**Background**

We build garden machines for a large tool manufacturer, which sells them under its own name and reviews our contract every year. It wants a robotic lawn mower for large, steep and uneven gardens whose owners won't lay a boundary wire. Its charging dock and satellite reference station already exist.

**Goals**

- Cut at least 350 mm wide, with the height set by motor from 30 to 60 mm.
- Drive at 0.8 m/s on the level and climb 30 degrees.
- Turn on the spot without tearing the turf.
- Keep every wheel on the ground where one corner lies 50 mm out of the plane of the other three.
- Let the cutter ride up where the ground rises under it.
- Find its way without a wire, slow down before obstacles, and notice a touch of 30 N on its front.
- Mow for 2.5 hours on a charge.

**Constraints**

- 60,000 mowers a year.
- At most 760 x 570 x 310 mm and 21 kg, so that one person can carry it.
- Battery: 21.6 V nominal, as in the rest of the range.
- Dock: the mower backs in. Two contacts, 21 mm apart and 158 mm above the ground, give 28 V and up to 3.5 A; an infrared beam guides it. The station sends its corrections at 868 MHz.
- Protection to IP56; safety to IEC 60335-2-107.
- Loads: 150 N rearward at one end of the front, the same on anything that snags under the mower, and 50 N downward on either flank.
- Bearings and shaft seals in catalogue sizes, so that a source can change from one year to the next without a new drawing.
- Blades changed with hand tools.

## Design

**What a 30 degree bank asks of the wheels**

At the 21 kg limit the slope pulls with 21 x 9.81 x sin 30 = 103 N. Rolling drag of a tenth of the wheel load adds 18 N. On wheels of 88 mm radius, 121 N is 10.6 N m.

Two driven wheels would each need 5.3 N m. Even with two thirds of the weight on them they would need a grip of tan 30 / 0.67 = 0.87, which wet grass won't give. With four driven wheels the grip needed falls to 0.58. If the rear pair does two thirds of the work, each rear wheel needs 3.5 N m, so I rate all four at 3.5 N m, with 6 at peak.

**Turning without tearing the turf**

The wheelbase is 440 mm and the track 338. Four plain tyres turning about the middle would each be dragged some 345 mm sideways per quarter turn. Castors would spare the grass but can't drive.

So the front wheels are driven omni wheels: two rows of eight ribbed rubber rollers, 33 mm across, on 4 mm pins. The rear wheels have lugged tyres. Steering is by speed difference.

The price is that the front has no side grip. Across a 30 degree bank the 18.5 kg mower pulls its nose downhill with 91 N x 0.22 m = 20 N m, if its weight lies midway. The wheels must answer with 20 / 0.338 = 59 N forward on one side and backward on the other. The motors of a side can give 2 x 3.5 / 0.088 = 80 N, but with 79 N of load on the side's wheels, 59 N takes a grip of 0.75, and more on the uphill side. The rear tyres alone hold the 91 N sideways on 79 N of load: a grip of 1.15, which grass won't give. So the controller lays its lanes up and down such banks, with every turn on gentler ground; how steep a crossing works is to be tested.

**A motor inside each wheel**

A frameless motor with a 56 x 16 mm stator gives 0.42 N m. Driving the wheel directly would take over eight times that. A pinion of 10 teeth, three planets of 41 and a ring of 92 give 9.2 to 1; at 90% efficiency that is 3.5 N m.

At rated load each planet meets the ring with 3.5 / 0.0322 / 3 = 36 N. On a planet's slim tooth, 8 mm wide, that is about 36 / (8 x 0.7 x 0.26) = 25 MPa, and 43 at peak. Moulded acetal runs quietly, but pinion and ring bend each tooth in opposite directions, so its fatigue life in a warm hub has to be worked out, and the gears widened if it falls short. Pinion and ring are steel.

Two 6001 bearings, 65.5 mm apart, stand on either side of the wheel's mid-plane. The hollow 12 mm stub carries the cable. With the whole 206 N on one wheel, 52 mm outside the beam, it sees 206 x 52 / 159 = 67 MPa.

**Four wheels on uneven ground**

A rigid frame would lift one wheel. Four sprung arms would each need pivots and seals. One rocking front beam does the job: 10 degrees each way gives 338 x sin 10 = 59 mm between the front wheels.

Its pivot block can also slide down 6 mm. When the mower is picked up the axle drops, a magnet leaves its switch, and the blades stop. Two springs of about 13 N steady the beam.

**Two discs between the wheels**

A single 350 mm disc would pass about 17 mm from the rear tyres and scalp crests along its whole length. Two discs at x = ±102 mm, each with six pivoting blades, cut 400 mm and stay 56 mm inside the flanks. At 3,000 rpm the tips run at 31 m/s.

Their circles clear each other by 8 mm, so a straight pass can leave a narrow strip. Staggering the discs by some 75 mm would close it, but would put the deck off balance on its guides. Lanes that cover each other's strips gain only (400 + 196) / 2 = 298 mm a pass, so the discs must be staggered and set closer together, one forward and one back for balance, and made slightly smaller, or they would pass nearer the rear tyres than the single disc; room beside tyres, lift and boards and under the lid has to be worked out.

**Raising the deck, and letting it yield**

Two separate lifts would have to be kept in step. One die-cast carriage holds both motors, and a worm gearmotor with a Tr8x2 screw moves it from 25 to 70 mm. The screw's lead angle of 5 degrees holds the height without power.

The carriage only rests on its lifter, so the ground can push it up. A bump under a guard lifts 195 mm off centre against guides 55 mm long. That loads each end of the guides with 195 / 55 = 3.5 times the lift, and friction above 0.14 would jam them. Ball bushings on 10 mm rods avoid this.

Rubber bellows close the deck: 98 mm of wall for a span of 67 at the lowest cut. Fins under the motor cups stand in the discs' wind.

**One dry box inside a wet shell**

The outer shell has gaps for axles, spring brackets and the stop button's drains, so sealing it is hopeless. The main electronics and the battery sit between the chassis roof and an inner lid. Fourteen screws squeeze a 3 mm silicone cord to 2.3 mm. A membrane lets the box breathe as the bellows move.

Hubs have a lip seal and an O-ring. Boards outside the box and the hubs are lacquered.

**Seeing, touching and stopping**

Satellite positioning gives the lanes. Two cameras 86 mm apart and three ultrasonic sensors slow the mower to 0.3 m/s before contact. The bumper slides 8 mm on two sprung posts and trips after 3.5 mm, at about 2 x 0.32 x 25.4 = 16 N. The stop button cuts the drive supply through two magnetic switches.

**Shapes for 60,000 a year**

- Shell, skirt and bumper face are moulded ASA for sun. The skirt is split in two, since one gate can't fill the ring.
- Chassis and lid are PC-ABS; the bumper beam, omni carriers, lifter, yoke and blade discs are PA6-GF30.
- Beams, hubs and carriage are die-cast A380, machined only at seats, sealing faces and holes. This asks for open channels, draft and even walls.
- Flat steel parts are stamped. Boots and bellows are pressed EPDM.

**Cables**

Wheel leads run through the beams and hollow stubs, so they bend only near the front pivot. Every outside lead but one enters the box through a bulkhead socket; the satellite antenna is glued to the lid over the hole for its own lead. Leads to lid, shell and pod lie in loops long enough to unplug them with the cover lifted. The blade motors' leads hang in loops inside the box.

**Building and servicing it**

Hubs and wheels are built first. The chassis takes the lift, deck and bellows, then the axles with their wheels, which are clamped from below. Boards and battery follow, then the lid. The skirt, side guards, shell, pod, bumper, discs and belly covers close the mower. Each blade hangs on one shoulder screw with a 2.5 mm hexagon socket, reached from below.

**Check against the brief**

The model that follows still lacks the staggered discs, their skids and higher guard ramps, deeper front trays in the side guards, the wheel brakes and the bumper's soft facing; these, the load on the nose and the planets' fatigue life hold up its release.

- Cutting width: missed, 298 mm a pass, since the 400 mm leave the 8 mm strip.
- Cutting height: met, 25 to 70 mm.
- Speed: met, 100 rpm gives 0.92 m/s.
- 30 degrees: torque met, at 3.1 N m per rear wheel for 18.5 kg; grip to be tested.
- Turning without damage: to be tested.
- 50 mm out of plane: met, 59 mm.
- Cutter riding up: missed between the guards, to be tested under them. It can rise 45 mm from the lowest cut, but only 10 from a cut of 60 mm and not at all from 70. At the lowest cut the guard's upturned edge is only 20 mm above the ground, so a steep root strikes it, and between the guards a bump meets the blades first: higher ramps and a skid under each disc have to be worked out.
- Finding its way and slowing down: to be tested.
- 30 N touch: met square on, at about 16 N; a touch at one end, where the bar tilts, to be tested. With a grip of 0.6 the mower needs 7.6 mm to stop from 0.3 m/s and has 4.5 left, so the bar reaches its stops. A blind hit at full speed strikes them hard, so the bar needs a soft facing that spares a child's legs, its thickness to be worked out.
- 2.5 hours: to be tested. 259 Wh allows 104 W on average, less than one blade motor's rating.
- Size and mass: met by the model, 690 x 513 x 273 mm and 18.5 kg; to be checked again with bumper facing, brakes and skids, for which 70 mm of length, 57 of width and 2.5 kg are left.
- Battery voltage, dock contacts and 868 MHz: met, with six cells of 3.6 V in series, contacts 21 mm apart and 158 mm up for 28 V and 3.5 A, and an antenna for that band. The tail has an infrared receiver; its guidance is to be tested.
- IP56: to be tested.
- IEC 60335-2-107: missed, for want of wheel brakes and the bumper's soft facing; the rest is to be tested. On steep climbs the nose grows light. If the lift switch then counted only together with a fall in rear motor current, whoever lifts the nose there might meet running blades, so the switch alone stops them on every slope. Whether enough load stays on the nose in a 30 degree climb to hold the axle up against its springs' 26 N has to be worked out; if not, the blades stop there, and the springs must be weakened or weight moved forward. After a stop the shorted motors let the mower creep on a bank, so each wheel needs a brake that closes without current; its size has to be worked out, and the hubs may grow for it.
- 150 N on the bumper's end: to be tested; the worst tongue screw takes about 280 N from the twist.
- 150 N on a snagged guard: to be tested; 150 x 225 / 60 puts about 560 N on the nearer rod, and the rods' feet are plastic.
- 50 N on a flank: met at its middle, with about 12 MPa in the guard's screw trays, whose polypropylene yields at about 30; to be tested at the guard's front end, where the front tray takes 50 x 233 / 175 = 67 N and sees about 29 MPa, so it must first be made deeper.
- Catalogue bearings and seals: met for ball bearings (6001, 625, 685), ball bushings (LM10LUU), shaft seals (12 x 22 x 5) and plain bushes. For 10 x 13 mm bushes we know no catalogue source, so the front pivot's beam is bored for the common 10 x 12 mm size.
- Blades by hand tool: met.

design.py (build123d, millimetres) builds the pieces and their assembly, and ends with product, the parts list, where each made piece names the folder of its shop programs. Its other words: bodies: what moves as one, the first standing still; joins: how the copies of a body hold; joints: a tree, each at 0 in the pose drawn; stops: copies that meet at the end of a range; couples: gears, screws, belts and cables; rolls: how it runs on the floor; springs: their two ends; cables: drawn only; order: each copy with the way it comes from, and how far; show: about six seconds of the product at work; along: threaded on before the wire is fixed; slings: cloth or cord fast to two bodies; yearly: how many are made in a year; spec: the ratings, loads, sizes and flows of such a product; drives: what moves each axis; tools: tool points with their payload. Part 1 of 4:

FILE: design.py
"""Four-wheel-drive robotic lawn mower: hub motors, omni front wheels on a rocking axle, two blade discs on a powered lift."""

import functools
import math
from bisect import bisect

from build123d import *

# The nose points to -y, +x is the mower's left side, and the origin lies on the floor midway between the axles.
# Outlines list the left half from nose to tail as (x, y, corner radius).

SIDES = (1, -1)
CUT = Mode.SUBTRACT
MAGNET_SEAT = 6.15  # for a 6 x 3 disc magnet and its glue

# ---- Running gear
AXLE_Y, WHEEL_R, WHEEL_X = 220, 88, 169
ROCK, DROP = 10, 6  # the front axle rocks so many degrees each way, and drops so far when the mower is picked up
BEAM_END, BEAM_W, BEAM_TOP, BEAM_WALL = 117, 14.5, 14, 3
STUB_D, STUB_BORE, STUB_FLAT = 12, 6, 5
CAP_X, CAP_L, CAP_T, CAP_THREAD = 97, 30, 5, 10
CAP_Z = -STUB_FLAT - 0.3  # a cap stands off the beam, so that its screws squeeze the stub
CAP_HOLES = [(x, y) for x in (-7.5, 7.5) for y in (-10.3, 10.3)]
REAR_EARS = [(x, y) for x in (-32, 32) for y in (-21, 21)]
PIVOT_D, PIVOT_L, PIVOT_BOSS, BUSH_D = 10, 50, 16, 12
SLIDER, SLIDER_FLOOR, SLIDER_PLAY = (25.1, 50.7), -16, 0.2  # the pressure block runs up and down between two walls and four bosses
KEEPER_SCREWS, KEEPER_Z, KEEPER_T = [(x, y) for x in (-17, 17) for y in (-23.5, 23.5)], WHEEL_R + SLIDER_FLOOR - DROP, 2
LIFTED_MAGNET_Z, LIFTED_BOARD_Z = 10.5, 108  # over the axle's line, and over the floor
STRUT_LEAN, STRUT_Y, STRUT_Z = 20, -222, 161
STRUT_TOP, STRUT_SEAT, STRUT_FOOT = 22, -51, -79  # along the strut, from the bracket's top face
BRACKET = [(21, -32, 3), (43, -43, 2), (52, -43, 2), (110, -13, 10), (110, 13, 10), (66, 57, 2), (54, 57, 2), (21, 42, 3)]
BRACKET_T, BRACKET_BOSSES = 7, [(28, -243), (28, -192)]

# ---- Hub motor, along its axis from the wheel's mid-plane outward
MODULE, SUN_TEETH, PLANET_TEETH, RING_TEETH, SHIFT = 0.7, 10, 41, 92, 0.35
PLANET_R = MODULE * (SUN_TEETH + PLANET_TEETH) / 2
GEAR_Z, GEAR_W, RING_D = 10, 8, 73
STATOR_D, STATOR_BORE, STATOR_Z, STATOR_L = 56, 32.6, -17, 16
CAN_END, CAN_EAR_R, POST_R, CARRIER_Z = 3, 32.5, 24.5, 20
HUB_R, HUB_FLANGE_R, HUB_FLANGE_T, HUB_BOLT_R, HUB_REGISTER = 42.5, 54.4, 4, 48.6, 79.5
INNER_BEARING_Z, OUTER_BEARING_Z, SEAL_Z = -41.5, 24, -47.5
SENSOR_BOARD_Z, SENSOR_SCREW_R = -23, 13.5
STATOR_PIN_D, STATOR_PIN_L, STATOR_PIN_R, STATOR_PIN_Z, ROTOR_HUB_Z = 2, 4, 26.7, -9, -13

# ---- Wheels
ROLLERS, ROW_Z, PIN_R, ROLLER_L, SLEEVE_D = 8, 19, 71.5, 40, 10
HOLE_STEP = 360 / ROLLERS / 2
BOLT_ANGLES = [HOLE_STEP / 2 + 2 * HOLE_STEP * k for k in range(ROLLERS)]
CLOSING_ANGLES = [a + HOLE_STEP for a in BOLT_ANGLES[::2]]
TYRE_W, RIM_R, LUGS = 76, 68.5, 10
COVER_R, COVER_Z, FRONT_COVER_R, REAR_COVER_R, COVER_BOSS_Z = 65.5, 36.3, 36, 54, 37
COVER_ANGLES = [HOLE_STEP + 60 * k for k in range(6)]

# ---- Shell and skirt
SKIN = 2.8
SPINE = [  # y, crown, half width of the nose's ridge
    (-340, 116, 27), (-318, 131, 31), (-280, 156, 39), (-229, 180, 48), (-179, 197, 53), (-140, 209, 56),
    (-90, 222, 58), (-40, 233, 58), (25, 238, 54), (95, 231, 50), (340, 200, 50)]
WING_X = (0, 60, 110, 160, 195, 215, 230, 250)
WING = [  # y, then the height at each WING_X
    (-340, 70, 66, 60, 54, 48, 44, 40, 34), (-220, 128, 118, 100, 82, 68, 58, 50, 38),
    (-155, 168, 161, 143, 118, 100, 88, 78, 62), (-105, 196, 189, 171, 145, 125, 112, 101, 84),
    (-56, 219, 211, 192, 168, 149, 136, 123, 102), (-10, 233, 226, 208, 186, 167, 153, 137, 112),
    (45, 243, 235, 219, 198, 180, 167, 149, 121), (110, 246, 239, 224, 205, 190, 180, 160, 129),
    (170, 243, 237, 223, 205, 191, 181, 162, 131), (245, 235, 229, 216, 199, 185, 174, 156, 126),
    (340, 219, 213, 200, 182, 168, 158, 142, 114)]
SEAM = [(-420, 105), (-237, 131), (-152, 149), (-60, 122), (108, 156), (166, 162), (243, 207), (420, 207)]  # y, z
SHELL_RIM = [(34, -321, 16), (55, -237, 150), (63, -169, 24), (227, -62, 36), (227, 106, 60), (217, 166, 6), (53, 243, 10), (32, 317, 9)]
SHELL_LEAN, SHOULDER_R = 5, 5
SKIRT_RIM = [(34, -321, 16), (55, -237, 150), (63, -169, 24), (227, -62, 36), (227, 104, 6), (80, 141, 12), (53, 243, 60), (32, 317, 9)]
SKIRT_FOOT = [(35, -275), (53.5, -237), (61.5, -167.5), (225.5, -61), (225, 102), (77.5, 139), (50, 242), (31, 298)]
SKIRT_Z, NOSE_SKIRT_Z, TAIL_SKIRT_Z = 57, 78, 105
SKIRT_SCREWS = [(140, -110.2), (95, 129.2)]
GUARD_SCREWS = [(197, -73.2), (205, 101.6)]
SCOOP, SCOOP_DEPTH = [(-50, 70, 12), (97, 70, 10), (93, 145, 10), (-47, 116, 16)], 8  # y, z
WING_FACET = [(49, 170, 237), (205, 163, 190), (53, 243, 212)]
TAIL_FACET = [(49, 170, 237), (53, 243, 212), (27, 317, 217)]
TAIL_CHAMFER = [(-30, 296, 227), (30, 296, 227), (0, 317, 219)]
SONARS = [((0, -176, 207), 0, 34), ((104, -27, 211), 62, 28), ((-104, -27, 211), -62, 28)]  # face, heading, radius of its mound
SONAR_PITCH, SONAR_HOLE = 8, 16
LAMP, LAMP_Z = [(207, 113, 2), (240, 108, 2), (240, 161, 2), (200, 163, 2)], 166.5
LAMP_BOARD, LAMP_TURN, LAMP_HOLES = (210, 137), 8, (-17, 17)
STOP = [(19, 103, 7), (46, 150, 7), (29, 176, 7)]
STOP_FLOOR, STOP_TOP, STOP_TRAVEL = 235, 251, 4
STOP_SPRING_Y, STOP_MAGNET_Y, STOP_DRAINS = 141, 118, [(-36, 152), (36, 152)]
STOP_POSTS, STOP_POST_D = [(s * 22, STOP_SPRING_Y) for s in SIDES], 8  # greased, and guided over so great a length that a press on the rim can't wedge them
STOP_GUIDE, STOP_MAGNET_Z = (STOP_FLOOR + 9.5, STOP_FLOOR - 23), STOP_FLOOR + STOP_TRAVEL + 0.3
KEYPAD = [(22, 66, 20), (56, 84, 7), (47, 102, 7), (19, 88, 12)]
KEYPAD_FLOOR, KEYS = 235, [(-40, 88), (-12, 77), (12, 77), (40, 88)]
KEY_BOARD_Z, KEY_BOARD_SCREWS = 226, [(x, y) for x in (-44, 44) for y in (58, 116)]
RAIN_PINS, RAIN_Z = [(-6, 27), (6, 27)], 240
PANEL_Z, PANEL_W, PANEL_H = 162, 46, 68

# ---- Camera pod
POD_SEAT_Y, POD_SEAT_Z, POD_SLOPE = -141, 202, 12
POD_FOOT = [(22, -134, 3), (25, -141, 3), (43, -141, 6), (49, -38, 6)]
POD_SCREWS = [(s * x, y) for s in SIDES for x, y in ((34, -131), (40, -47))]
POD_FRONT, POD_BACK, POD_Z = -124, -60, 252
POD_FACE = [(30, -17, 30), (57, -10, 6), (57, 8, 6), (28, 17, 30)]  # x, z about the lens line
POD_NECK_SCREWS, POD_CABLE, POD_HATCH = [(-15, -86), (15, -86)], (12, -108), (36, 26, 8, -4, -110)
LENS_X, VISION_Y, VISION_SCREW_X = 43, -98, 24

# ---- Bumper
BUMPER_BACK, BUMPER_FRONT, BUMPER_Z, BUMPER_TRAVEL = -341, -372, 100, 8
BUMPER_REAR_SIZE, BUMPER_FRONT_SIZE = (424, 49), (384, 27)
BUMPER_WEB, BUMPER_POST_X, BUMPER_SENSOR_X = -321, 92, 62  # the switches lie between the posts, which stop the bar first
BUMPER_RAIL, BUMPER_POCKETS = (256, 5), 14
TONGUE_Z, TONGUE_SCREWS = 92, [(s * x, y) for s in SIDES for x, y in ((21.5, -274), (31.5, -254.5))]
TONGUE = [(18.5, -320, 0), (18.5, -278.6, 1), (24.2, -278.6, 6.2), (39, -249.3, 2), (6, -249.3, 2), (6, -263, 5)]

# ---- Chassis and sealed box
WALL, FOOT_Z, ROOF_Z, CHASSIS_DRAFT = 3, 54, 120, 1.5
CHASSIS = [(27, -283, 10), (46, -246, 20), (46, -192, 20), (55, -157, 10), (214.5, -54, 24), (214.5, 93, 8), (75, 127, 10), (45, 242, 40), (27, 293, 8)]
DECK_FRONT, DECK_BACK = -126, 122
DUCT = (68, -112, 50, 91)  # width, front, back, floor
GASKET = [(40, -166, 12), (46, -132, 12), (158, -60, 20), (158, 92, 14), (62, 114, 14), (49, 198, 30), (38, 240, 12)]
LID_TOP = [(24, -128, 10), (40, -106, 20), (144, -18, 40), (146, 84, 14), (56, 106, 14), (45, 196, 30), (34, 235, 10)]
LID_HUMP, LID_TURRET = [(48, -96, 7), (48, 62, 10), (41.5, 203, 8), (32, 231, 6)], [(62, -27, 10), (62, 37, 10)]
LID_Z, LID_KNEE, LID_DECK, LID_RIDGE, LID_CROWN, LID_WALL = 122.3, 142, 184, 202.6, 215, 2.5
LID_SCREWS = [(s * x, y) for s in SIDES for x, y in ((20, -175), (74, -124), (136, -85), (167, -14), (167, 50), (112, 110.5), (20, 249))]
SHELL_SCREWS = [(0, -257, 142), (0, 272, 208), *((s * 188, y, z) for s in SIDES for y, z in ((-36, 138), (72, 166)))]
WHEEL_SOCKETS, NOSE_SOCKET = [(s * x, y) for x, y in ((24, -148), (45, 137)) for s in SIDES], (0, -148)
POD_SOCKET, SHELL_SOCKET, TAIL_SOCKET, SOCKET_HOLE = (-10, -112), (-72, 84), (72, 84), 12.3
BELLY_Z, BELLY_TOWER, TOWER_WALL = 40, 100, 2.4
FRONT_BELLY_SCREWS = [(s * x, y) for s in SIDES for x, y in ((28.8, -242.3), (36, -178))]
REAR_BELLY_SCREWS = [(s * x, y) for s in SIDES for x, y in ((53, 162), (20, 272))]
BATTERY, BATTERY_Y = (66, 136, 74), 128  # 6S3P of 21700 cells
CLAMP_SCREWS = [(-44, 110), (44, 110)]
BOARD_Z = 130
MAIN_Y, MAIN_HOLES = -78, [(x, y) for x in (-52, 52) for y in (-29, 29)]
DRIVE_BOARD, DRIVE_AT, DRIVE_HOLES = (106, 44), (95, 69), [(x, y) for x in (-48.5, 48.5) for y in (-17.5, 17.5)]
NAV_BOARD, NAV_Y, NAV_Z, NAV_HOLES = (84, 54), -62, 193, [(x, y) for x in (-37, 37) for y in (-22, 22)]
HALL_BOARD, HALL_HOLES = (30, 16), [(-11, 0), (11, 0)]
HOME_AT, HOME_Z = (-63.5, -36), 124
CHARGER, CHARGER_Y, CHARGER_HOLES = (62, 33), 217, [(x, y) for x in (-27, 27) for y in (-12.5, 12.5)]
ANTENNA_Y, ANTENNA_FEED_Y, RADIO_AT, VENT_AT = 196, 206, (112, 72), (-70, -48)

# ---- Cutting deck; heights in its pieces run from the blades' plane
CUT_LOW, CUT_NOW, CUT_HIGH = 25, 45, 70
DISC_X, DISC_Y, DISC_R = 102, 5, 85
BLADES, BLADE_R, BLADE, BLADE_HOLE_X = 6, 74, (36, 18, 0.6), 5.5
FLANGE_Z, FLANGE_SCREW_R = 9, 12.5
CUP_Z, CUP_R, MOTOR_D, MOTOR_L, MOTOR_SCREW_R = 25, 36, 63, 52, 26
WELL_R, WELL_SCREW_R, WELL_BOSS = 42, 57, 6
WELL_ANGLES = [22.5 + 45 * k for k in range(8)]
BRIDGE_FOOT, BRIDGE_TOP, GUIDE_Z, GUIDE_L, GUIDE_D = 99, 110, 76, 55, 19  # for LM10LUU ball bushings
ROD_X, ROD_D, ROD_SEAT, LEAD = 30, 10, 5, 2
LIFT_BASE_Z, LIFT_BASE_T = 121, 2
LIFT_SCREWS = [(x, y) for x in (-42.5, 42.5) for y in (-31, 31)]
GEARBOX_SCREWS = [(x, y) for x in (-9, 9) for y in (-24, 9)]
YOKE_Z = CUT_HIGH + GUIDE_Z + GUIDE_L
GUARD_POSTS, GUARD_Z = [(102, -32), (102, 32)], -7


# ---------------------------------------------------------------- sketches and features

def tan(degrees):
    return math.tan(math.radians(degrees))


def polar(radius, angles):
    return [(radius * math.cos(math.radians(a)), radius * math.sin(math.radians(a))) for a in angles]


def thirds(first=0):
    return [first + 120 * k for k in range(3)]


def both(half):
    """A whole outline from its left half."""
    return [*half, *((-p[0], *p[1:]) for p in reversed(half))]


def shifted(points, dx, dy):
    return [(p[0] + dx, p[1] + dy, *p[2:]) for p in points]


def rect(width, length, radius=0, x=0, y=0):
    return [(x + i * width / 2, y + j * length / 2, radius) for i, j in ((1, -1), (1, 1), (-1, 1), (-1, -1))]


def inset(points, by):
    """The corners of an outline whose sides have moved inward; by is one distance, or one for each corner."""
    at = [Vector(p[0], p[1]) for p in points]
    hand = math.copysign(1, sum(a.cross(b).Z for a, b in zip(at, at[1:] + at[:1])))
    out = []
    for k, p in enumerate(points):
        u, v = (at[k] - at[k - 1]).normalized(), (at[(k + 1) % len(at)] - at[k]).normalized()
        step, radius = by[k] if isinstance(by, list) else by, p[2] if len(p) > 2 else 0
        corner = at[k] + Vector(0, 0, hand).cross(u + v) * (step / (1 + u.dot(v)))
        out.append((corner.X, corner.Y, radius and max(radius - math.copysign(1, hand * u.cross(v).Z) * step, 0.8)))
    return out


def sketch(points, z=0, on=Plane.XY):
    """A closed outline of lines and corner arcs, z above a plane."""
    at, corners = [Vector(p[0], p[1], z) for p in points], []
    for k, p in enumerate(points):
        u, v = (at[k - 1] - at[k]).normalized(), (at[(k + 1) % len(at)] - at[k]).normalized()
        half, radius = math.radians(u.get_angle(v)) / 2, p[2] if len(p) > 2 else 0
        reach = radius / math.tan(half)
        corners.append((at[k] + u * reach, at[k] + (u + v).normalized() * (radius / math.sin(half) - radius), at[k] + v * reach) if radius else (at[k],))
    edges = []
    for corner, following in zip(corners, corners[1:] + corners[:1]):
        edges += [Edge.make_three_point_arc(*corner)] if len(corner) > 1 else []
        edges += [Edge.make_line(corner[-1], following[0])] if (corner[-1] - following[0]).length > 1e-6 else []
    return on * Face(Wire(edges))


def profile(points):
    """A half section (r, z) to revolve about z."""
    return sketch(points, on=Plane.XZ)


def prism(points, z0, z1, draft=1.0, on=Plane.XY):
    """The outline at z0, drawn out to z1 and narrowing on the way."""
    solid, way = Solid.extrude(sketch(points, z0), (0, 0, z1 - z0)), math.copysign(1, z1 - z0)
    if draft:
        walls = [face for face in solid.faces() if abs(face.normal_at().Z) < 0.5]
        solid = solid.draft(walls, Plane((0, 0, z0), z_dir=(0, 0, way)), draft)
    return on * solid


def ruled(sections, on=Plane.XY):
    """A body through outlines at rising heights: (outline, z), ..."""
    return Solid.make_loft([sketch(points, z, on).outer_wire() for points, z in sections], ruled=True)


def pins(places, z0, z1, d, draft=0.0, on=Plane.XY):
    """Bosses or holes from z0 to z1, d across at z1 and widening toward z0."""
    length, way = abs(z1 - z0), math.copysign(1, z1 - z0)
    planes = [Plane((p[0], p[1], z0), x_dir=(1, 0, 0), z_dir=(0, 0, way)) for p in places]
    return [on * (Solid.make_cone(d / 2 + length * tan(draft), d / 2, length, p) if draft else Solid.make_cylinder(d / 2, length, p)) for p in planes]


def pilots(places, z0, z1, screw, on=Plane.XY):
    """Cored holes for thread-forming screws, from their mouths at z0."""
    closing = min(abs(z1 - z0) * tan(0.5), 0.06 * screw)
    return pins(places, z0, z1, 0.8 * screw - 2 * closing, math.degrees(math.atan(closing / abs(z1 - z0))), on)


def around(solid, angles):
    return [solid.moved(Rot(0, 0, a)) for a in angles]


def pair(solid):
    return [solid, solid.mirror(Plane.YZ)]


def linear(table, x):
    k = min(max(bisect([row[0] for row in table], x) - 1, 0), len(table) - 2)
    (x0, y0), (x1, y1) = table[k], table[k + 1]
    return y0 + (y1 - y0) * (x - x0) / (x1 - x0)


def smooth(xs, ys, x):
    """A fair curve through a table."""
    def slope(k):
        if k in (0, len(xs) - 1):
            j = min(k, len(xs) - 2)
            return (ys[j + 1] - ys[j]) / (xs[j + 1] - xs[j])
        a, b = xs[k] - xs[k - 1], xs[k + 1] - xs[k]
        return ((ys[k] - ys[k - 1]) / a * b + (ys[k + 1] - ys[k]) / b * a) / (a + b)
    k = min(max(bisect(xs, x) - 1, 0), len(xs) - 2)
    h = xs[k + 1] - xs[k]
    t = (x - xs[k]) / h
    return (1 - t) ** 2 * ((1 + 2 * t) * ys[k] + t * h * slope(k)) + t * t * ((3 - 2 * t) * ys[k + 1] + (t - 1) * h * slope(k + 1))


ORIGIN = [(0, 0)]
FRONTAL = Plane.XZ  # sketch in (x, z); heights run forward, along -y
STRUT = Plane((0, STRUT_Y, STRUT_Z), x_dir=(1, 0, 0), z_dir=(0, -tan(STRUT_LEAN), 1))
POD_SEAT = Plane((0, POD_SEAT_Y, POD_SEAT_Z), x_dir=(1, 0, 0), z_dir=(0, -tan(POD_SLOPE), 1))
TAIL_LEAN = (SKIRT_RIM[-1][1] - SKIRT_FOOT[-1][1]) / (SEAM[-1][1] - SKIRT_Z)
PANEL = Plane((0, SKIRT_FOOT[-1][1] + TAIL_LEAN * (PANEL_Z - SKIRT_Z), PANEL_Z), x_dir=(-1, 0, 0), z_dir=(0, 1, -TAIL_LEAN))
FLANK = Plane((SKIRT_FOOT[3][0], 0, SKIRT_Z), x_dir=(0, 1, 0), z_dir=(1, 0, -0.021))
SONAR_PLANES = [Plane(Pos(*at) * Rot(0, 0, heading) * Rot(90 - SONAR_PITCH, 0, 0)) for at, heading, _ in SONARS]


# ---------------------------------------------------------------- shell and skirt

def ridge_width(y):
    return smooth([row[0] for row in SPINE], [row[2] for row in SPINE], y)


def skin_height(x, y):
    """The top of the shell: the nose's ridge, blended into the domed wings."""
    x, width, blend = abs(x), ridge_width(y), 16
    crown = smooth([row[0] for row in SPINE], [row[1] for row in SPINE], y)
    ridge = crown - 3.5 * (x / width) ** 2 - 1.5 * 3.5 * math.log1p(math.exp((x - width + 3) / 3.5))
    across = [-WING_X[1], *WING_X]
    wing = smooth([row[0] for row in WING], [smooth(across, [row[2], *row[1:]], x) for row in WING], y)
    return max(ridge, wing) + blend / 6 * max(1 - abs(ridge - wing) / blend / 1.5, 0) ** 3 * 1.5


def seat_height(y):
    return POD_SEAT_Z + (y - POD_SEAT_Y) * tan(POD_SLOPE)


def strut_height(y):
    return STRUT_Z + (y - STRUT_Y) * tan(STRUT_LEAN)


@functools.cache
def dome(depth):
    """All that lies more than depth under the skin, lofted through cross sections."""
    stations = (0, 14, 26, 35, 42, 48, 54, 60, 67, 76, 88, 104, 124, 146, 168, 187, 203, 217, 230, 244)
    sections = []
    for y in range(-336, 337, 16):
        half = []
        for station in stations:
            x = station + (ridge_width(y) - 50) * min(station / 42, 1, (244 - station) / 156)
            slope = [(skin_height(x + i, y + j) - skin_height(x - i, y - j)) for i, j in ((0.5, 0), (0, 0.5))]
            half.append(Vector(x, y, skin_height(x, y)) + Vector(*slope, -1).normalized() * depth)
        if abs(y) == 336:
            half = [Vector(p.X, y, p.Z) for p in half]
        points = [Vector(-p.X, p.Y, p.Z) for p in half[:0:-1]] + half
        feet = [Vector(p.X, p.Y, 0) for p in (points[-1], points[0])]
        lines = [Edge.make_line(a, b) for a, b in zip([points[-1], *feet], [*feet, points[0]])]
        sections.append(Wire([Edge.make_spline(points, parameters=list(range(len(points)))), *lines]))
    return Solid.make_loft(sections)


def shell_walls(depth):
    rim = both(SHELL_RIM)
    def at(z):
        return [(*p[:2], q[2]) for p, q in zip(inset(rim, [depth + (z - linear(SEAM, p[1])) * tan(SHELL_LEAN) for p in rim]), inset(rim, depth))]
    return ruled([(at(z), z) for z in (95, 275)])


def under_seam(lift=0.0):
    return prism([(-420, -30), (420, -30), *shifted(SEAM[::-1], 0, lift)], -330, 330, 0, Plane.YZ)


def above(corners, depth):
    """A large block that stands on the plane through three points, sunk by depth."""
    a, b, c = map(Vector, corners)
    normal = (b - a).cross(c - a).normalized()
    return prism(rect(560, 560), -depth, 150, 0, Plane(a, z_dir=normal * math.copysign(1, normal.Z)))


def sonar_mound(plane, radius, depth):
    """The soft hump behind an ultrasonic sensor."""
    x, y, _ = plane.from_local_coords((0, 0, -5))
    slope = [(skin_height(x + i, y + j) - skin_height(x - i, y - j)) / 20 for i, j in ((10, 0), (0, 10))]
    foot = Plane((x, y, skin_height(x, y)), z_dir=Vector(0, 0, 1) - Vector(*slope))
    height = plane.origin.Z + 12.5 - skin_height(x, y)
    bell = [(radius * r, 0, height * h - depth) for r, h in ((0, 1), (0.28, 0.82), (0.55, 0.4), (0.8, 0.1), (1.2, -0.22))]
    lines = Wire.make_polygon([bell[-1], (bell[-1][0], 0, -22), (0, 0, -22), bell[0]], close=False)
    return foot * Solid.revolve(Face(Wire([Edge.make_spline(bell, [(1, 0, 0), (1, 0, -0.3)]), *lines.edges()])), 360, Axis.Z)


def sonar_scoop(depth):
    """The furrow before it; the sensor's face lies at z = 0 and looks along +z."""
    def trough(radius, drop):
        keel = -radius / math.sin(math.radians(14)) - drop
        return inset([(0, keel, radius), ((22 - keel) * tan(14), 22), (-(22 - keel) * tan(14), 22)], -depth)
    return ruled([(trough(10.2, 0), -depth), (trough(19, 2), 46)])


def recesses(depth):
    """The seats of pod, stop button, keypad, rain electrodes and lamps, grown by depth."""
    def pocket(points, floor):
        return prism(inset(points, -depth), floor - depth, 270, -1.5)
    pod = pocket(inset(both(POD_FOOT), -0.4), POD_SEAT_Z - 6).split(POD_SEAT.offset(-depth))
    return [pod, pocket(both(STOP), STOP_FLOOR), pocket(both(KEYPAD), KEYPAD_FLOOR), pocket(rect(22, 9, 4, y=RAIN_PINS[0][1]), RAIN_Z), *pair(pocket(LAMP, LAMP_Z))]


@functools.cache
def shell_form(depth):
    """The shell as a solid, less depth all round: 0 gives its outside, SKIN its room."""
    with BuildPart() as form:
        add(dome(depth))
        add(shell_walls(depth), mode=Mode.INTERSECT)
        fillet(max(form.faces(), key=lambda face: face.area * face.center().Z).edges(), SHOULDER_R - depth)
        add(pair(above(WING_FACET, depth).intersect(above(TAIL_FACET, depth)).solid()), mode=CUT)
        add(above(TAIL_CHAMFER, depth), mode=CUT)
        add([sonar_mound(plane, sonar[2], depth) for plane, sonar in zip(SONAR_PLANES, SONARS)])
        add([plane * sonar_scoop(depth) for plane in SONAR_PLANES], mode=CUT)
    return form.part.solid()


def bracket_slot(reach):
    """The way through the nose's left wall for a spring bracket."""
    front, back = BRACKET[1][1] - 0.6, BRACKET[-2][1] + 0.6
    across = Plane(STRUT.origin, x_dir=STRUT.y_dir, z_dir=(1, 0, 0))
    return prism(rect(back - front, BRACKET_T + 0.6, 0, (front + back) / 2, -BRACKET_T / 2), 36, reach, -0.6, across)


def lamp_screws():
    return [(s * x, y) for s in SIDES for along in LAMP_HOLES for x, y in shifted(polar(along, [90 + LAMP_TURN]), *LAMP_BOARD)]


def shell_moulding():
    with BuildPart() as room:
        add(shell_form(SKIN))
        add(recesses(SKIN), mode=CUT)
        bosses = [pins([(x, y)], skin_height(x, y) + 5, z, 8, 0.7)[0] for x, y, z in SHELL_SCREWS]
        for x, y in BRACKET_BOSSES:
            bosses += pair(pins([(x, y)], skin_height(x, y) + 5, strut_height(y) - 4, 7.5, 0.7)[0].split(STRUT))
        for x, y in POD_SCREWS:
            bosses += pins([(x, y)], seat_height(y) + 2, seat_height(y) - 12, 7.5, 1)
        bosses += pins(KEY_BOARD_SCREWS, 246, KEY_BOARD_Z, 6, 0.7) + pins(lamp_screws(), LAMP_Z, LAMP_Z - 8, 5.2, 1)
        bosses += pins(STOP_POSTS, STOP_FLOOR, STOP_GUIDE[1], STOP_POST_D + 4.4, 0.7) + pins(RAIN_PINS, RAIN_Z, RAIN_Z - 8, 6.5, 1)
        add(bosses, mode=CUT)
    with BuildPart() as shell:
        add(shell_form(0))
        add(recesses(0), mode=CUT)
        add(room.part, mode=CUT)
        add(under_seam(), mode=CUT)
        add(pins([(0, STOP_SPRING_Y)], STOP_FLOOR - 1, STOP_FLOOR + 2, 9.4, 2) + pins(STOP_POSTS, STOP_FLOOR - 1, STOP_GUIDE[0], STOP_POST_D + 4.6, 1))
        holes = [pilots([(x, y)], z, skin_height(x, y) - 5, 4.2)[0] for x, y, z in SHELL_SCREWS]
        for x, y in BRACKET_BOSSES:
            holes += pilots([(x, y), (-x, y)], strut_height(y) - 1, skin_height(x, y) - 4, 3.5)
        for x, y in POD_SCREWS:
            holes += pilots([(x, y)], seat_height(y) + 0.5, seat_height(y) - 9.8, 3.5)
        holes += pilots(KEY_BOARD_SCREWS, KEY_BOARD_Z, KEY_BOARD_Z + 9, 2.9) + pilots(lamp_screws(), LAMP_Z, LAMP_Z - 6.3, 2.2)
        holes += pins(STOP_POSTS, *STOP_GUIDE, STOP_POST_D + 0.45, 0.5) + pins(STOP_DRAINS, STOP_FLOOR + 1, STOP_FLOOR - 4, 5) + pins(RAIN_PINS, RAIN_Z, RAIN_Z - 8, 3.1)
        holes += pins(KEYS, KEYPAD_FLOOR + 1, KEYPAD_FLOOR - 4, 7) + [prism(rect(*POD_HATCH), 216, 200, 1)]
        holes += pins(both([LAMP_BOARD]), LAMP_Z + 1, LAMP_Z - 4, 4.6, 4)
        add(holes + pair(bracket_slot(90)), mode=CUT)
    return shell.part


def make_top_shell():
    with BuildPart() as shell:
        add(shell_moulding())
        add([pins(ORIGIN, 1, -SKIN - 1, SONAR_HOLE, on=plane)[0] for plane in SONAR_PLANES], mode=CUT)
    return shell.part


def skirt_form(depth):
    rim, foot = both(SKIRT_RIM), both(SKIRT_FOOT)
    def at(z):
        share = [(z - SKIRT_Z) / (linear(SEAM, p[1]) - SKIRT_Z) for p in rim]
        return inset([(f[0] + (p[0] - f[0]) * t, f[1] + (p[1] - f[1]) * t, p[2]) for p, f, t in zip(rim, foot, share)], depth)
    return ruled([(at(z), z) for z in (SKIRT_Z - 1 - depth, 216 + depth)])


def skirt_crest(lift=0.0):
    """The skirt ends at the seam, but rises under the wings' trailing edges."""
    rise = prism(both([(194, 95), (194, 150), (50, 228)]), 140, 215, 2).intersect(prism(both([(200, 130), (200, 178 + lift), (90, 211 + lift)]), -240, -90, 0, FRONTAL))
    return under_seam(lift).fuse(rise.solid())


def skirt_openings(lift=0.0):
    """All that is cut from the skirt's lower edge: the nose's rise, and the ways for both axles and the bumper's tongue."""
    edge = [(-340, 20), (340, 20), (340, TAIL_SKIRT_Z), (300, TAIL_SKIRT_Z), (255, SKIRT_Z), (-120, SKIRT_Z), (-175, NOSE_SKIRT_Z), (-340, NOSE_SKIRT_Z)]
    ways = [prism(rect(140, 50, y=-AXLE_Y), 50, 117 + lift, 2), prism(rect(150, 38, y=AXLE_Y), 50, 104 + lift, 2), prism(rect(46, 60, y=-300), 50, 103 + lift, 2)]
    return [prism(shifted(edge, 0, lift), -260, 260, 0, Plane.YZ), *ways]


def scoop(depth):
    mouth = inset(shifted(SCOOP, 0, -SKIRT_Z), -depth / 2)
    return ruled([(inset(mouth, 6.5), -SCOOP_DEPTH - depth), (mouth, 0.6 - depth)], FLANK)


def tail_window(reach):
    return prism(rect(PANEL_W - 0.3, PANEL_H - 0.3, 3), -SKIN - 1, reach, -8, PANEL)


@functools.cache
def whole_skirt():
    (front, low, _), (back, _, _), (_, high, _), (_, brow, _) = shifted(SCOOP, 0, -SKIRT_Z)
    def swelling(wall):
        outline = inset([(front - 4, -20), (back + 4, -20), (back - 1, high + 3, 10), (front + 1, brow + 2, 16)], wall)
        return ruled([(inset(outline, 7), -SCOOP_DEPTH - SKIN), (outline, -2)], FLANK)
    with BuildPart() as room:
        add(skirt_form(SKIN))
        add(pair(swelling(0)) + pins(both(SKIRT_SCREWS + GUARD_SCREWS), SKIRT_Z - 5, SKIRT_Z + 14, 7.6, 1), mode=CUT)
    with BuildPart() as skirt:
        add(skirt_form(0))
        add(room.part, mode=CUT)
        add(skirt_crest(), mode=Mode.INTERSECT)
        add(skirt_openings(), mode=CUT)
        add(pair(scoop(0)), mode=CUT)
        x = SKIRT_FOOT[3][0]  # the lip under each scoop is cored from below
        lip = prism([(x - 8.3, 56), (x - 3, 56), (x - 3.2, low + SKIRT_Z - 1), (x - 7.9, low + SKIRT_Z + 3)], -back - 9, 9 - front, 0, FRONTAL)
        add(pair(lip.intersect(swelling(3.2)).solid()), mode=CUT)
        add(tail_window(1), mode=CUT)
        add(pilots(both(SKIRT_SCREWS + GUARD_SCREWS), SKIRT_Z, SKIRT_Z + 11.5, 3.5), mode=CUT)
    return skirt.part


def skirt_half(keep):
    with BuildPart() as half:  # one gate can't fill the whole ring, so it parts behind the bumper and at the tail panel
        add(whole_skirt())
        split(bisect_by=Plane.YZ, keep=keep)
    return half.part


def make_left_skirt():
    return skirt_half(Keep.TOP)


def make_right_skirt():
    return skirt_half(Keep.BOTTOM)


def make_lamp_lens():
    with BuildPart() as lens:
        add(prism(inset(LAMP, 0.05), LAMP_Z, 200, -1.5))
        add(shell_form(0), mode=Mode.INTERSECT)
        add(shell_form(2.2), mode=CUT)
    return lens.part


def make_lamp_lens_right():
    with BuildPart() as lens:
        add(make_lamp_lens())
        mirror(about=Plane.YZ, mode=Mode.REPLACE)
    return lens.part


def make_stop_cap():
    def body(wall):
        rim = inset(both(STOP), 0.7 + wall)
        return ruled([(rim, STOP_FLOOR + STOP_TRAVEL - wall), (inset(rim, 0.3), STOP_TOP - 6 - wall / 2), (inset(rim, 4.5), STOP_TOP - wall)])
    with BuildPart() as cap:
        add(body(0))
        add(body(2.2), mode=CUT)
        add(pins(STOP_POSTS, STOP_TOP - 1, STOP_GUIDE[1], STOP_POST_D, 0.5) + pins([(0, STOP_MAGNET_Y)], STOP_TOP - 1, STOP_MAGNET_Z, 9.5, 1))
        add(pins([(0, STOP_SPRING_Y)], STOP_TOP - 1, STOP_TOP - 4.2, 9.4, 2))
        add(pilots(STOP_POSTS, STOP_GUIDE[1], STOP_TOP - 4.5, 4.2), mode=CUT)
        add(pins([(0, STOP_MAGNET_Y)], STOP_MAGNET_Z, STOP_MAGNET_Z + 3, MAGNET_SEAT) + pins([(0, STOP_MAGNET_Y)], STOP_MAGNET_Z + 3, STOP_TOP - 2.2, 4.6, 1), mode=CUT)
    return cap.part


def make_keypad():
    with BuildPart() as keypad:
        add(prism(inset(both(KEYPAD), 0.15), KEYPAD_FLOOR, 256, 0))
        add(dome(-0.4), mode=Mode.INTERSECT)
        add([prism(rect(17, 11, 5, x, y), KEYPAD_FLOOR + 2, skin_height(x, y) + 1.8, 2) for x, y in KEYS])
        add([pins([(x, y)], KEYPAD_FLOOR, skin_height(x, y) - 0.4, 9, 1)[0] for x, y in KEYS], mode=CUT)
        add([pins([(x, y)], skin_height(x, y), KEY_BOARD_Z + 1.7, 4.6, 1)[0] for x, y in KEYS])
    return keypad.part


def make_sonar_sleeve():
    r = SONAR_HOLE / 2
    with BuildPart() as sleeve:
        revolve(profile([(6.9, 1.5), (9.5, 1.5, 0.8), (9.5, 0), (r + 0.1, 0), (r + 0.1, -SKIN - 0.1), (r + 0.7, -SKIN - 0.3), (r - 0.1, -6), (6.9, -6),
                         (6.9, -2.6), (6.4, -2.1), (6.4, -1.1), (6.9, -0.6)]), Axis.Z)  # a barb behind the wall, a bead in the sensor's groove
    return sleeve.part


RAIN_PIN = [(0, -11), (1.2, -11), (1.5, -10.6), (1.5, 0), (2.6, 0), (2.6, 0.9), (1.5, 1.9), (0, 2.1)]


def make_rain_electrode():
    with BuildPart() as pin:
        revolve(profile(RAIN_PIN), Axis.Z)
    return pin.part


# ---------------------------------------------------------------- tail panel

KEY_AT, SERVICE_AT, DOCK_EYE_AT = (-13, 19), (8, 19), (0, -23)
CONTACTS, CONTACT, CONTACT_LEG, PANEL_FACE = [(-10.5, -4), (10.5, -4)], (17, 13, 1), (6, 9), -1.2
CONTACT_PLATE, SERVICE_DEPTH = 8, 10


def moulded_contacts():
    return [make_charging_contact().moved(Pos(x, y, PANEL_FACE - CONTACT[2])) for x, y in CONTACTS]


def make_tail_panel():
    with BuildPart() as panel:
        add(prism(rect(PANEL_W + 2, PANEL_H + 7, 3), -SKIN, -SKIN - 2, 2))
        add(prism(rect(PANEL_W - 0.4, PANEL_H - 0.4, 2.8), -SKIN, PANEL_FACE, 2))
        windows = [rect(9, 19, 1.5, *KEY_AT), rect(17, 18, 2, *SERVICE_AT), rect(35, 11, 2, *DOCK_EYE_AT)]
        add([prism(points, -SKIN - 2, 0, -0.6) for points in windows] + moulded_contacts(), mode=CUT)
    return panel.part


def make_charging_contact():
    (width, height, t), (leg, reach) = CONTACT, CONTACT_LEG
    def channel(d):
        return [(height / 2 - d, -reach - d), (height / 2 - d, 2 * t - d, 2 * t - d), (d - height / 2, 2 * t - d, 2 * t - d), (d - height / 2, -reach - d)]
    with BuildPart() as contact:
        extrude(sketch(channel(0), -leg / 2, Plane.YZ), leg, dir=(1, 0, 0))
        extrude(sketch(channel(t), -leg / 2, Plane.YZ), leg, dir=(1, 0, 0), mode=CUT)
        extrude(sketch(rect(width, CONTACT_PLATE), t), t, dir=(0, 0, 1))
    return contact.part


def make_service_cap():
    with BuildPart() as cap:
        add(prism(rect(21, 22, 3), 0, 1.6, 5))
        add(prism(rect(17.3, 18.3, 2), 0, -4.5, 1))
        add(prism(rect(18, 19, 2.4), -3.8, -5, 25))  # the barb behind the panel
        add(prism(rect(13, 14, 1), -5, -0.5, 2), mode=CUT)
    return cap.part


# ---------------------------------------------------------------- camera pod

NECK = rect(56, 54, 7, y=-100)
POD_DRAFT, POD_WALL, POD_SEAM = 1, 2.2, 80
POD_BOTTOM = POD_Z + POD_FACE[0][1]
NECK_TOP = Plane((0, POD_FRONT, POD_BOTTOM - 0.1), z_dir=(0, -tan(POD_DRAFT), 1))
NECK_WELL = POD_BOTTOM - 8


def pod_pad(y):
    return seat_height(y) + 5


def make_pod_base():
    with BuildPart() as base:
        add(prism(both(POD_FOOT), POD_SEAT_Z - 1, 240, 0).split(POD_SEAT.offset(3), Keep.BOTTOM))
        add(prism(NECK, POD_SEAT_Z, 240, 6).split(NECK_TOP, Keep.BOTTOM))
        for k in range(4):  # cooling fins
            add(pair(prism(rect(2.2, 64 - 3 * k, 0, 29.6 + 3.6 * k, -88 + k), POD_SEAT_Z + 4, 232, 0.7).split(POD_SEAT.offset(9.5 - k), Keep.BOTTOM)))
        add([pins([(x, y)], seat_height(y) - 2, pod_pad(y), 9, 3)[0] for x, y in POD_SCREWS])
        split(bisect_by=POD_SEAT)
        add(prism(inset(NECK, 2.6), POD_SEAT_Z, POD_BOTTOM - 2.6, 6), mode=CUT)
        add(pins(POD_NECK_SCREWS, POD_BOTTOM - 1, NECK_WELL - 2.5, 11, 3))
        add(pins(POD_NECK_SCREWS, POD_BOTTOM + 2, NECK_WELL, 7.4, 3) + pins(POD_NECK_SCREWS, NECK_WELL - 2.5, NECK_WELL, 3.2, 4), mode=CUT)
        add([pins([(x, y)], seat_height(y) - 1, pod_pad(y), 3.8, 3)[0] for x, y in POD_SCREWS] + pins([POD_CABLE], POD_BOTTOM - 3, POD_BOTTOM + 1, 11, 4), mode=CUT)
    return base.part


def pod_body(wall, step=0.0):
    face = inset(shifted(both(POD_FACE), 0, POD_Z), wall + step)
    waist = inset(face, (-POD_FRONT - 76) * tan(POD_DRAFT))
    back = [(x * 0.74, z, r) for x, z, r in inset(waist, 2.5)]
    return ruled([(back, -POD_BACK + wall - step), (waist, 76 + wall / 2), (face, -POD_FRONT + wall / 10)], FRONTAL)


def make_pod_housing():
    face, posts = shifted(both(POD_FACE), 0, POD_Z), [(s * VISION_SCREW_X, POD_Z) for s in SIDES]
    with BuildPart() as housing:
        add(pod_body(0))
        add(prism(inset(face, -3), POD_SEAM, -POD_BACK - 1, 0, FRONTAL).cut(pod_body(0, 0.4)), mode=CUT)  # the step of the rear cap, which is moulded on
        add([prism(rect(1.4, 17, 0, 3.2 * k, POD_Z), -POD_BACK + 1, -POD_BACK - 1, 3, FRONTAL) for k in range(-3, 4)])
        add([pod_body(POD_WALL), prism(inset(face, 1.3), -POD_FRONT, -POD_FRONT - 2, 0.5, FRONTAL)], mode=CUT)
        add(pins(posts, -POD_BACK + 1, -VISION_Y, 7.6, 1, FRONTAL) + pins(POD_NECK_SCREWS, POD_BOTTOM + 2, NECK_WELL, 6.6, 1))
        add(pins(posts, -POD_BACK, -VISION_Y - 13, 4.4, 1, FRONTAL) + pilots(posts, -VISION_Y, -VISION_Y - 10, 2.9, FRONTAL), mode=CUT)
        add(pilots(POD_NECK_SCREWS, NECK_WELL, NECK_WELL + 8.6, 2.9) + pins([POD_CABLE], POD_BOTTOM - 1, POD_BOTTOM + 3, 11), mode=CUT)
    return housing.part


LIGHT = rect(22, 8, 3.5)


def make_pod_window():
    lenses = [(s * LENS_X, 0) for s in SIDES]
    with BuildPart() as window:
        add(prism(inset(both(POD_FACE), 1.4), -2, 0, 0))
        add([*pins(lenses, 0, 0.6, 17.5, 20), prism(both([(20, POD_FACE[0][1] + 1.8), (16, POD_FACE[0][1] + 5.5)]), 0, 0.6, 20)])
        add([*pins(lenses, -2, 1, 14.2), prism(LIGHT, -2, 0, 0)], mode=CUT)
    return window.part


def make_light_lens():
    with BuildPart() as lens:
        add(prism(inset(LIGHT, 0.05), -2, 0.2, 0))
        add(prism(inset(LIGHT, -1.5), -2, -3.2, 0))
    return lens.part


def under_hood(lift):
    _, _, (side, eaves, _), (ridge, top, _) = POD_FACE
    roof = both([(side + 40, -60), (side + 40, eaves - 40 * (top - eaves) / (side - ridge) + lift), (ridge, top + lift, 30)])
    return prism(roof, -110, 40, 0, Plane(Pos(0, POD_FRONT, POD_Z) * Rot(90 - POD_DRAFT, 0, 0)))


def make_pod_hood():
    _, _, (side, eaves, _), (ridge, _, _) = POD_FACE
    with BuildPart() as hood:
        add(prism(both([(side + 2.6, POD_FRONT - 2.5, 2), (side + 2.6, -80, 6), (side - 9, POD_BACK + 2, 4), (ridge + 4, POD_BACK - 4, 3), (ridge - 6, -78, 3)]), POD_Z + eaves - 2, POD_Z + 22, 0.5))
        add(under_hood(2.3), mode=Mode.INTERSECT)
        add(under_hood(0.1), mode=CUT)
        add(pair(prism(rect(2.1, 24, 0, side + 1.35, -101), POD_Z + eaves + 0.5, POD_Z, 1.5)))
    return hood.part


# ---------------------------------------------------------------- bumper and side guards

BUMPER_POSTS = [(s * BUMPER_POST_X, BUMPER_Z) for s in SIDES]
BUMPER_SENSORS = [(s * BUMPER_SENSOR_X, BUMPER_Z) for s in SIDES]
BUMPER_NOTCH = both([(112, -358, 4), (134, -330)])
BUMPER_SKIN, BUMPER_GUIDE = 2.4, 12
BUMPER_FLOOR = -BUMPER_FRONT - 2 * BUMPER_SKIN - 0.1


def bumper_form(wall):
    back, front = (inset(rect(*size, 8, y=BUMPER_Z), wall * 1.12) for size in (BUMPER_REAR_SIZE, BUMPER_FRONT_SIZE))
    form = ruled([(back, -BUMPER_BACK), (front, -BUMPER_FRONT)], FRONTAL).split(FRONTAL.offset(-BUMPER_FRONT - wall), Keep.BOTTOM) if wall else ruled([(back, -BUMPER_BACK), (front, -BUMPER_FRONT)], FRONTAL)
    return form.fillet(max(4 - wall / 2, 1), form.faces().sort_by(Axis.Y)[0].edges())


def make_bumper_face():
    with BuildPart() as face:
        add(bumper_form(0))
        add([bumper_form(BUMPER_SKIN), prism(BUMPER_NOTCH, BUMPER_Z + 5, BUMPER_Z + 30, 0)], mode=CUT)
    return face.part


def make_bumper_carrier():
    rim, guide_end = rect(*BUMPER_REAR_SIZE, 8, y=BUMPER_Z), -BUMPER_WEB + BUMPER_GUIDE + BUMPER_TRAVEL
    with BuildPart() as carrier:
        add(bumper_form(BUMPER_SKIN + 0.1))
        add(bumper_form(1).intersect(prism(inset(BUMPER_NOTCH, 0.3), BUMPER_Z + 5, BUMPER_Z + 30, 0)).solid())
        add(prism(inset(rim, -0.5), -BUMPER_BACK, -BUMPER_BACK - 6, 1, FRONTAL))
        (length, high), z = BUMPER_RAIL, BUMPER_Z + BUMPER_REAR_SIZE[1] / 2 + 1.2
        add(prism(rect(length, high, 1, y=z), -BUMPER_BACK, -BUMPER_BACK - 5.5, 1, FRONTAL))
        pitch = (length - 4) / BUMPER_POCKETS
        add([prism(rect(pitch - 2, high - 2.6, 0.5, (k - (BUMPER_POCKETS - 1) / 2) * pitch, z), -BUMPER_BACK, -BUMPER_BACK - 3.4, 2, FRONTAL) for k in range(BUMPER_POCKETS)], mode=CUT)
        add([bumper_form(2 * BUMPER_SKIN + 0.1), prism(inset(rim, 2), -BUMPER_BACK - 6, -BUMPER_BACK - 2.6, 1, FRONTAL)], mode=CUT)
        add(prism(inset(rim, 1.12 * (2 * BUMPER_SKIN + 0.1)), -BUMPER_BACK, -BUMPER_BACK - 3, 0, FRONTAL), mode=CUT)
        add(pins(BUMPER_POSTS, BUMPER_FLOOR + 1, guide_end, 12, 0.7, FRONTAL) + pins(BUMPER_POSTS, guide_end, -BUMPER_WEB - WALL, 7.3, 0.5, FRONTAL))
        add(pins(BUMPER_SENSORS, BUMPER_FLOOR + 1, -BUMPER_WEB + 17, 9.6, 0.7, FRONTAL))
        cores = pins(BUMPER_POSTS, -BUMPER_FRONT, guide_end + 2.6, 7.4, 0.7, FRONTAL) + pins(BUMPER_SENSORS, -BUMPER_FRONT, -BUMPER_WEB + 22.4, 5.2, 0.7, FRONTAL)
        add(cores + pilots(BUMPER_POSTS, -BUMPER_WEB - WALL, guide_end, 4.2, FRONTAL) + pins(BUMPER_SENSORS, -BUMPER_WEB + 17, -BUMPER_WEB + 20, MAGNET_SEAT, on=FRONTAL), mode=CUT)
    return carrier.part


def bumper_board_screws():
    return [(x + dx, z) for x, z in BUMPER_SENSORS for dx, _ in HALL_HOLES]


def web_holes():
    """Through the beam's web: the posts' guides, the cables' way, and the pilots for the Hall boards."""
    web = -BUMPER_WEB
    return (pins(BUMPER_POSTS, web + BUMPER_GUIDE, web - 4, 8, 0.5, FRONTAL) + pins([(0, TONGUE_Z + 6)], web + 1, web - 4, 8, 1, FRONTAL)
            + pilots(bumper_board_screws(), web + 5, web - 1.8, 2.2, FRONTAL))


def make_bumper_beam():
    plan = rect(400, 20, 2, y=BUMPER_WEB + WALL - 10)
    with BuildPart() as beam:
        add([prism(plan, TONGUE_Z, BUMPER_Z + 14, 0.5), prism(plan, TONGUE_Z, BUMPER_Z - 14, 0.5), prism(both(TONGUE), TONGUE_Z, TONGUE_Z - WALL, 1)])
        add(pair(prism(rect(2.6, 69, 0, 14.5, -285.5), TONGUE_Z, TONGUE_Z + 9, 1)))
        add(prism(rect(394, 23, 1.5, y=BUMPER_Z), -BUMPER_WEB + 18, -BUMPER_WEB, 1, FRONTAL), mode=CUT)
        add(pins(BUMPER_POSTS, -BUMPER_WEB, -BUMPER_WEB + BUMPER_GUIDE, 12.4, 1, FRONTAL) + pins(bumper_board_screws(), -BUMPER_WEB, -BUMPER_WEB + 5, 5.2, 1, FRONTAL))
        add([prism(rect(2, 25, 0, s * x, BUMPER_Z), -BUMPER_WEB, -BUMPER_WEB + 5, 1, FRONTAL) for s in SIDES for x in (18, 38, 112, 145, 175)])
        add(web_holes() + pins(TONGUE_SCREWS, TONGUE_Z, TONGUE_Z - WALL, 4.6), mode=CUT)
    return beam.part


RAIL = [(215, -137, 4), (243, -131, 16), (256.5, -84, 50), (256.5, 106, 50), (245, 153, 8), (221, 153, 4), (227, 105, 50), (227, -80, 50)]
RAIL_H = 10
RAIL_FENCE = [(220.5, -124), (223.5, -124), (232.5, -79, 50), (232.5, 105, 50), (227, 150), (224, 150), (229.5, 105, 47), (229.5, -79, 47)]


def make_side_guard():
    def rail(wall):
        edge = inset(RAIL, wall)
        return ruled([(edge, FOOT_Z - RAIL_H - wall), (inset(edge, 0.15), FOOT_Z - 3 - wall / 2), (inset(edge, 1.8), FOOT_Z - wall)])
    heights = [(-130, FOOT_Z - 1), (156, FOOT_Z - 1), (156, 75), (112, 75, 3), (104, 63, 3), (-72, 63, 3), (-82, 76, 3), (-114, 76, 5), (-130, 58)]
    foot, trays = FOOT_Z - RAIL_H, [(x - 7, y - 2 * (y < 0)) for x, y in GUARD_SCREWS]  # each screw sits in a tray that is open below
    with BuildPart() as guard:
        add(rail(0))
        add([prism(rect(231 - x, 18, 3, (x + 231) / 2, y), foot, FOOT_Z, 1) for x, y in trays])
        add([rail(WALL - 0.2), *(prism(rect(223.6 - x, 13.2, 1, (x + 228.4) / 2, y), foot, FOOT_Z - WALL, 1) for x, y in trays)], mode=CUT)
        add(prism(RAIL_FENCE, FOOT_Z - 1, 80, 0.7).intersect(prism(heights, 200, 260, 0, Plane.YZ)).solid())
        add(pins(GUARD_SCREWS, FOOT_Z, FOOT_Z - WALL, 3.9), mode=CUT)
    return guard.part


def make_side_guard_right():
    with BuildPart() as guard:
        add(make_side_guard())
        mirror(about=Plane.YZ, mode=Mode.REPLACE)
    return guard.part


# ---------------------------------------------------------------- axles and suspension

def beam_section(wall, grow=0.0):
    """Across an axle beam, as (y, z) about the axle's line; the channel is open below."""
    points = both([(BEAM_W, -STUB_FLAT), (BEAM_W - 0.4, 6, 3), (7.5, BEAM_TOP, 3)])
    inner = inset(points, wall - grow)
    return [(y, z - 2 * wall if k in (0, 5) else z, r) for k, (y, z, r) in enumerate(inner)]


def cap_screws():
    return [(s * CAP_X + x, y) for s in SIDES for x, y in CAP_HOLES]


def stub_seats():
    saddle = both([(STUB_D / 2 + 0.35, -STUB_FLAT - 1), (STUB_D / 2, STUB_D / 2, STUB_D / 2 - 0.05)])
    return pair(prism(saddle, CAP_X - CAP_L, BEAM_END + 1, 0, Plane.YZ))

@functools.cache
def axle_beam():
    """The channel that both axles share, with saddles and tapped bosses for the stubs."""
    with BuildPart() as beam:
        extrude(sketch(beam_section(0), on=Plane.YZ), BEAM_END + 1, both=True)
        add(prism(rect(2 * BEAM_END, 40), -STUB_FLAT, 20, 1), mode=Mode.INTERSECT)
        add(prism(beam_section(BEAM_WALL), -BEAM_END, BEAM_END, 0, Plane.YZ).intersect(prism(rect(2 * BEAM_END - 9, 40), -STUB_FLAT - 1, 20, 3)).solid(), mode=CUT)
        inner = pair(prism(rect(4.5, 26, 0, CAP_X - CAP_L / 2 + 3), BEAM_TOP, -STUB_FLAT, 2)) + pins(cap_screws(), BEAM_TOP, -STUB_FLAT, 7.2, 2)
        add([solid.intersect(prism(beam_section(1), -BEAM_END, BEAM_END, 0, Plane.YZ)).solid() for solid in inner])
        add(stub_seats(), mode=CUT)
        add([prism(rect(22, 7, 2, s * CAP_X), BEAM_TOP + 1, BEAM_TOP - 1, 15) for s in SIDES], mode=CUT)
    return beam.part


def make_front_axle():
    with BuildPart() as axle:
        add(axle_beam())
        saddle = prism(both([(9.8, -10, 9.6), (10.6, BEAM_TOP)]), -BEAM_W, BEAM_W, 0, FRONTAL)
        add(saddle.intersect(prism([(y, z - 8 * (z < 0), r) for y, z, r in beam_section(1.5)], -20, 20, 0, Plane.YZ)).solid())
        add([pins(ORIGIN, s * 9, s * PIVOT_BOSS, BUSH_D + 6, 2, FRONTAL)[0] for s in SIDES])
        add([prism(rect(24, 10, 2), BEAM_TOP + 1, BEAM_TOP - 2.5, 15), *pins(ORIGIN, BEAM_TOP, LIFTED_MAGNET_Z, MAGNET_SEAT, 4)], mode=CUT)
        add(pins(ORIGIN, -PIVOT_BOSS, PIVOT_BOSS, BUSH_D, on=FRONTAL) + pins(cap_screws(), -STUB_FLAT, CAP_THREAD - STUB_FLAT, 4), mode=CUT)
    return axle.part


def make_rear_axle():
    with BuildPart() as axle:
        add(axle_beam())
        add([prism(rect(14, 15, 4, x, math.copysign(19.5, y)), -STUB_FLAT, -1, 3) for x, y in REAR_EARS])
        add(pins(REAR_EARS, -STUB_FLAT, -1, 4.6, 4) + pins(cap_screws(), -STUB_FLAT, CAP_THREAD - STUB_FLAT, 4), mode=CUT)
    return axle.part


def axle_cap(fin):
    """Its land presses on a stub's flat; a fin stands at each end."""
    with BuildPart() as cap:
        add([prism(rect(CAP_L, 2 * BEAM_W, 2), CAP_Z, CAP_Z - CAP_T, 2), prism(rect(CAP_L - 0.4, 7.4), CAP_Z, -STUB_FLAT, 15)])
        blade = both([(BEAM_W - 1, CAP_Z - 1), (BEAM_W - 3, -fin, 5)])
        add([prism(blade, -20, 20, 0, Plane.YZ).intersect(prism(rect(3, 40, 0, s * (CAP_L / 2 - 1.8)), CAP_Z - 1, -fin - 1, 1.5)).solid() for s in SIDES])
        add(pins(CAP_HOLES, CAP_Z, CAP_Z - CAP_T, 4.4, 4), mode=CUT)
    return cap.part


def make_rear_axle_cap():
    return axle_cap(27)


FOOT_PLANE = Plane((Pos(0, AXLE_Y, -WHEEL_R) * STRUT.offset(STRUT_FOOT).location))  # where a spring seat stands, seen from the front axle
FOOT_T = 6.5


def front_cap_casting():
    y = FOOT_PLANE.origin.Y
    pad = rect(10, 11.5, 3, y=y + 1)
    with BuildPart() as cap:
        add(axle_cap(17))
        add(prism(rect(8, 12, 0, y=y - 9), CAP_Z, CAP_Z - CAP_T, 2))
        add(prism(pad, CAP_Z, CAP_Z - 8, 2).split(FOOT_PLANE.offset(-FOOT_T)))
        add(prism(pad, CAP_Z, 2, 2).split(FOOT_PLANE, Keep.BOTTOM))
    return cap.part


def make_front_axle_cap():
    with BuildPart() as cap:
        add(front_cap_casting())
        add(pins(ORIGIN, 1, -FOOT_T - 1, 4, on=FOOT_PLANE), mode=CUT)
    return cap.part


SPRING_D, SEAT_H, SEAT_GRIP = 21, STRUT_SEAT - STRUT_FOOT, 13.6
SEAT_SPIGOT = 14  # holds the free spring in line until its cup comes down on it


def make_spring_seat():
    with BuildPart() as post:
        revolve(profile([(2.2, 0), (4.7, 0), (5, 8), (6.2, 12), (6.4, SEAT_H - 6), (11.5, SEAT_H - 2), (11.5, SEAT_H), (9.05, SEAT_H), (8.95, SEAT_H + 6),
                         (8, SEAT_H + SEAT_SPIGOT), (6.4, SEAT_H + SEAT_SPIGOT), (6.1, SEAT_H - 1), (4, SEAT_H - 4), (3.8, SEAT_GRIP), (2.3, SEAT_GRIP)]), Axis.Z)
    return post.part


SLIDER_BORE, CHEEK_Y, CHEEK_T = PIVOT_D - 0.04, PIVOT_BOSS + 1.2, 4.2


def make_pressure_block():
    """It carries the pivot shaft in two cheeks, on whose tops the nose rests."""
    half, end = (size / 2 - WALL * tan(0.5) for size in SLIDER)
    cheek = both([(half, CHEEK_Y), (half, end), (half - WALL, end), (half - WALL, CHEEK_Y + CHEEK_T, 1)])
    with BuildPart() as block:
        add(prism(rect(*SLIDER), SLIDER_FLOOR, SLIDER_FLOOR + WALL, 0.5))
        add(around(prism(cheek, SLIDER_FLOOR + WALL, ROOF_Z - WALL - WHEEL_R, 0.5), (0, 180)))
        add(pins(ORIGIN, -PIVOT_L / 2, PIVOT_L / 2, SLIDER_BORE, on=FRONTAL), mode=CUT)
    return block.part


KEEPER = rect(44.6, 58, 3)


def make_axle_keeper():
    """It ties the guide walls together, and catches the pressure block"""
    with BuildPart() as keeper:
        extrude(sketch(KEEPER), KEEPER_T, dir=(0, 0, 1))
        add(pins(KEEPER_SCREWS, 0, KEEPER_T, 4.5), mode=CUT)
    return keeper.part


BOOT_X, BOOT_W, BOOT_TOP = CHASSIS[1][0], 42, 113


def make_axle_boot():
    """Folds from the notch in the chassis down to the beam."""
    def fold(share, swell, wall):
        top, low, half = BEAM_TOP + 1, -STUB_FLAT - 1, BEAM_W + 0.9
        top, low, half = (a + (b - a) * share + c for a, b, c in ((BOOT_TOP - WHEEL_R + 0.2, top, swell), (-26, low, -swell), (BOOT_W / 2 + 0.2, half, swell)))
        return inset(both([(half, low, 2.4), (half, top - 8.9 + 4 * (1 - share), 3), (half - 7.5 + 3 * (1 - share), top, 3)]), wall)
    steps = [(-5, 0, 0), (1, 0, 0), (4, 0.25, -1), (7, 0.3, 0.6), (10, 0.55, -1), (13, 0.6, 0.6), (16, 0.85, -0.6), (19, 0.88, 0.8), (22, 1, 0), (26, 1, 0)]
    with BuildPart() as boot:
        add(ruled([(fold(share, swell, 0), x) for x, share, swell in steps]))
        add(ruled([(fold(share, swell, 1.6), x) for x, share, swell in steps]), mode=CUT)
    return boot.part
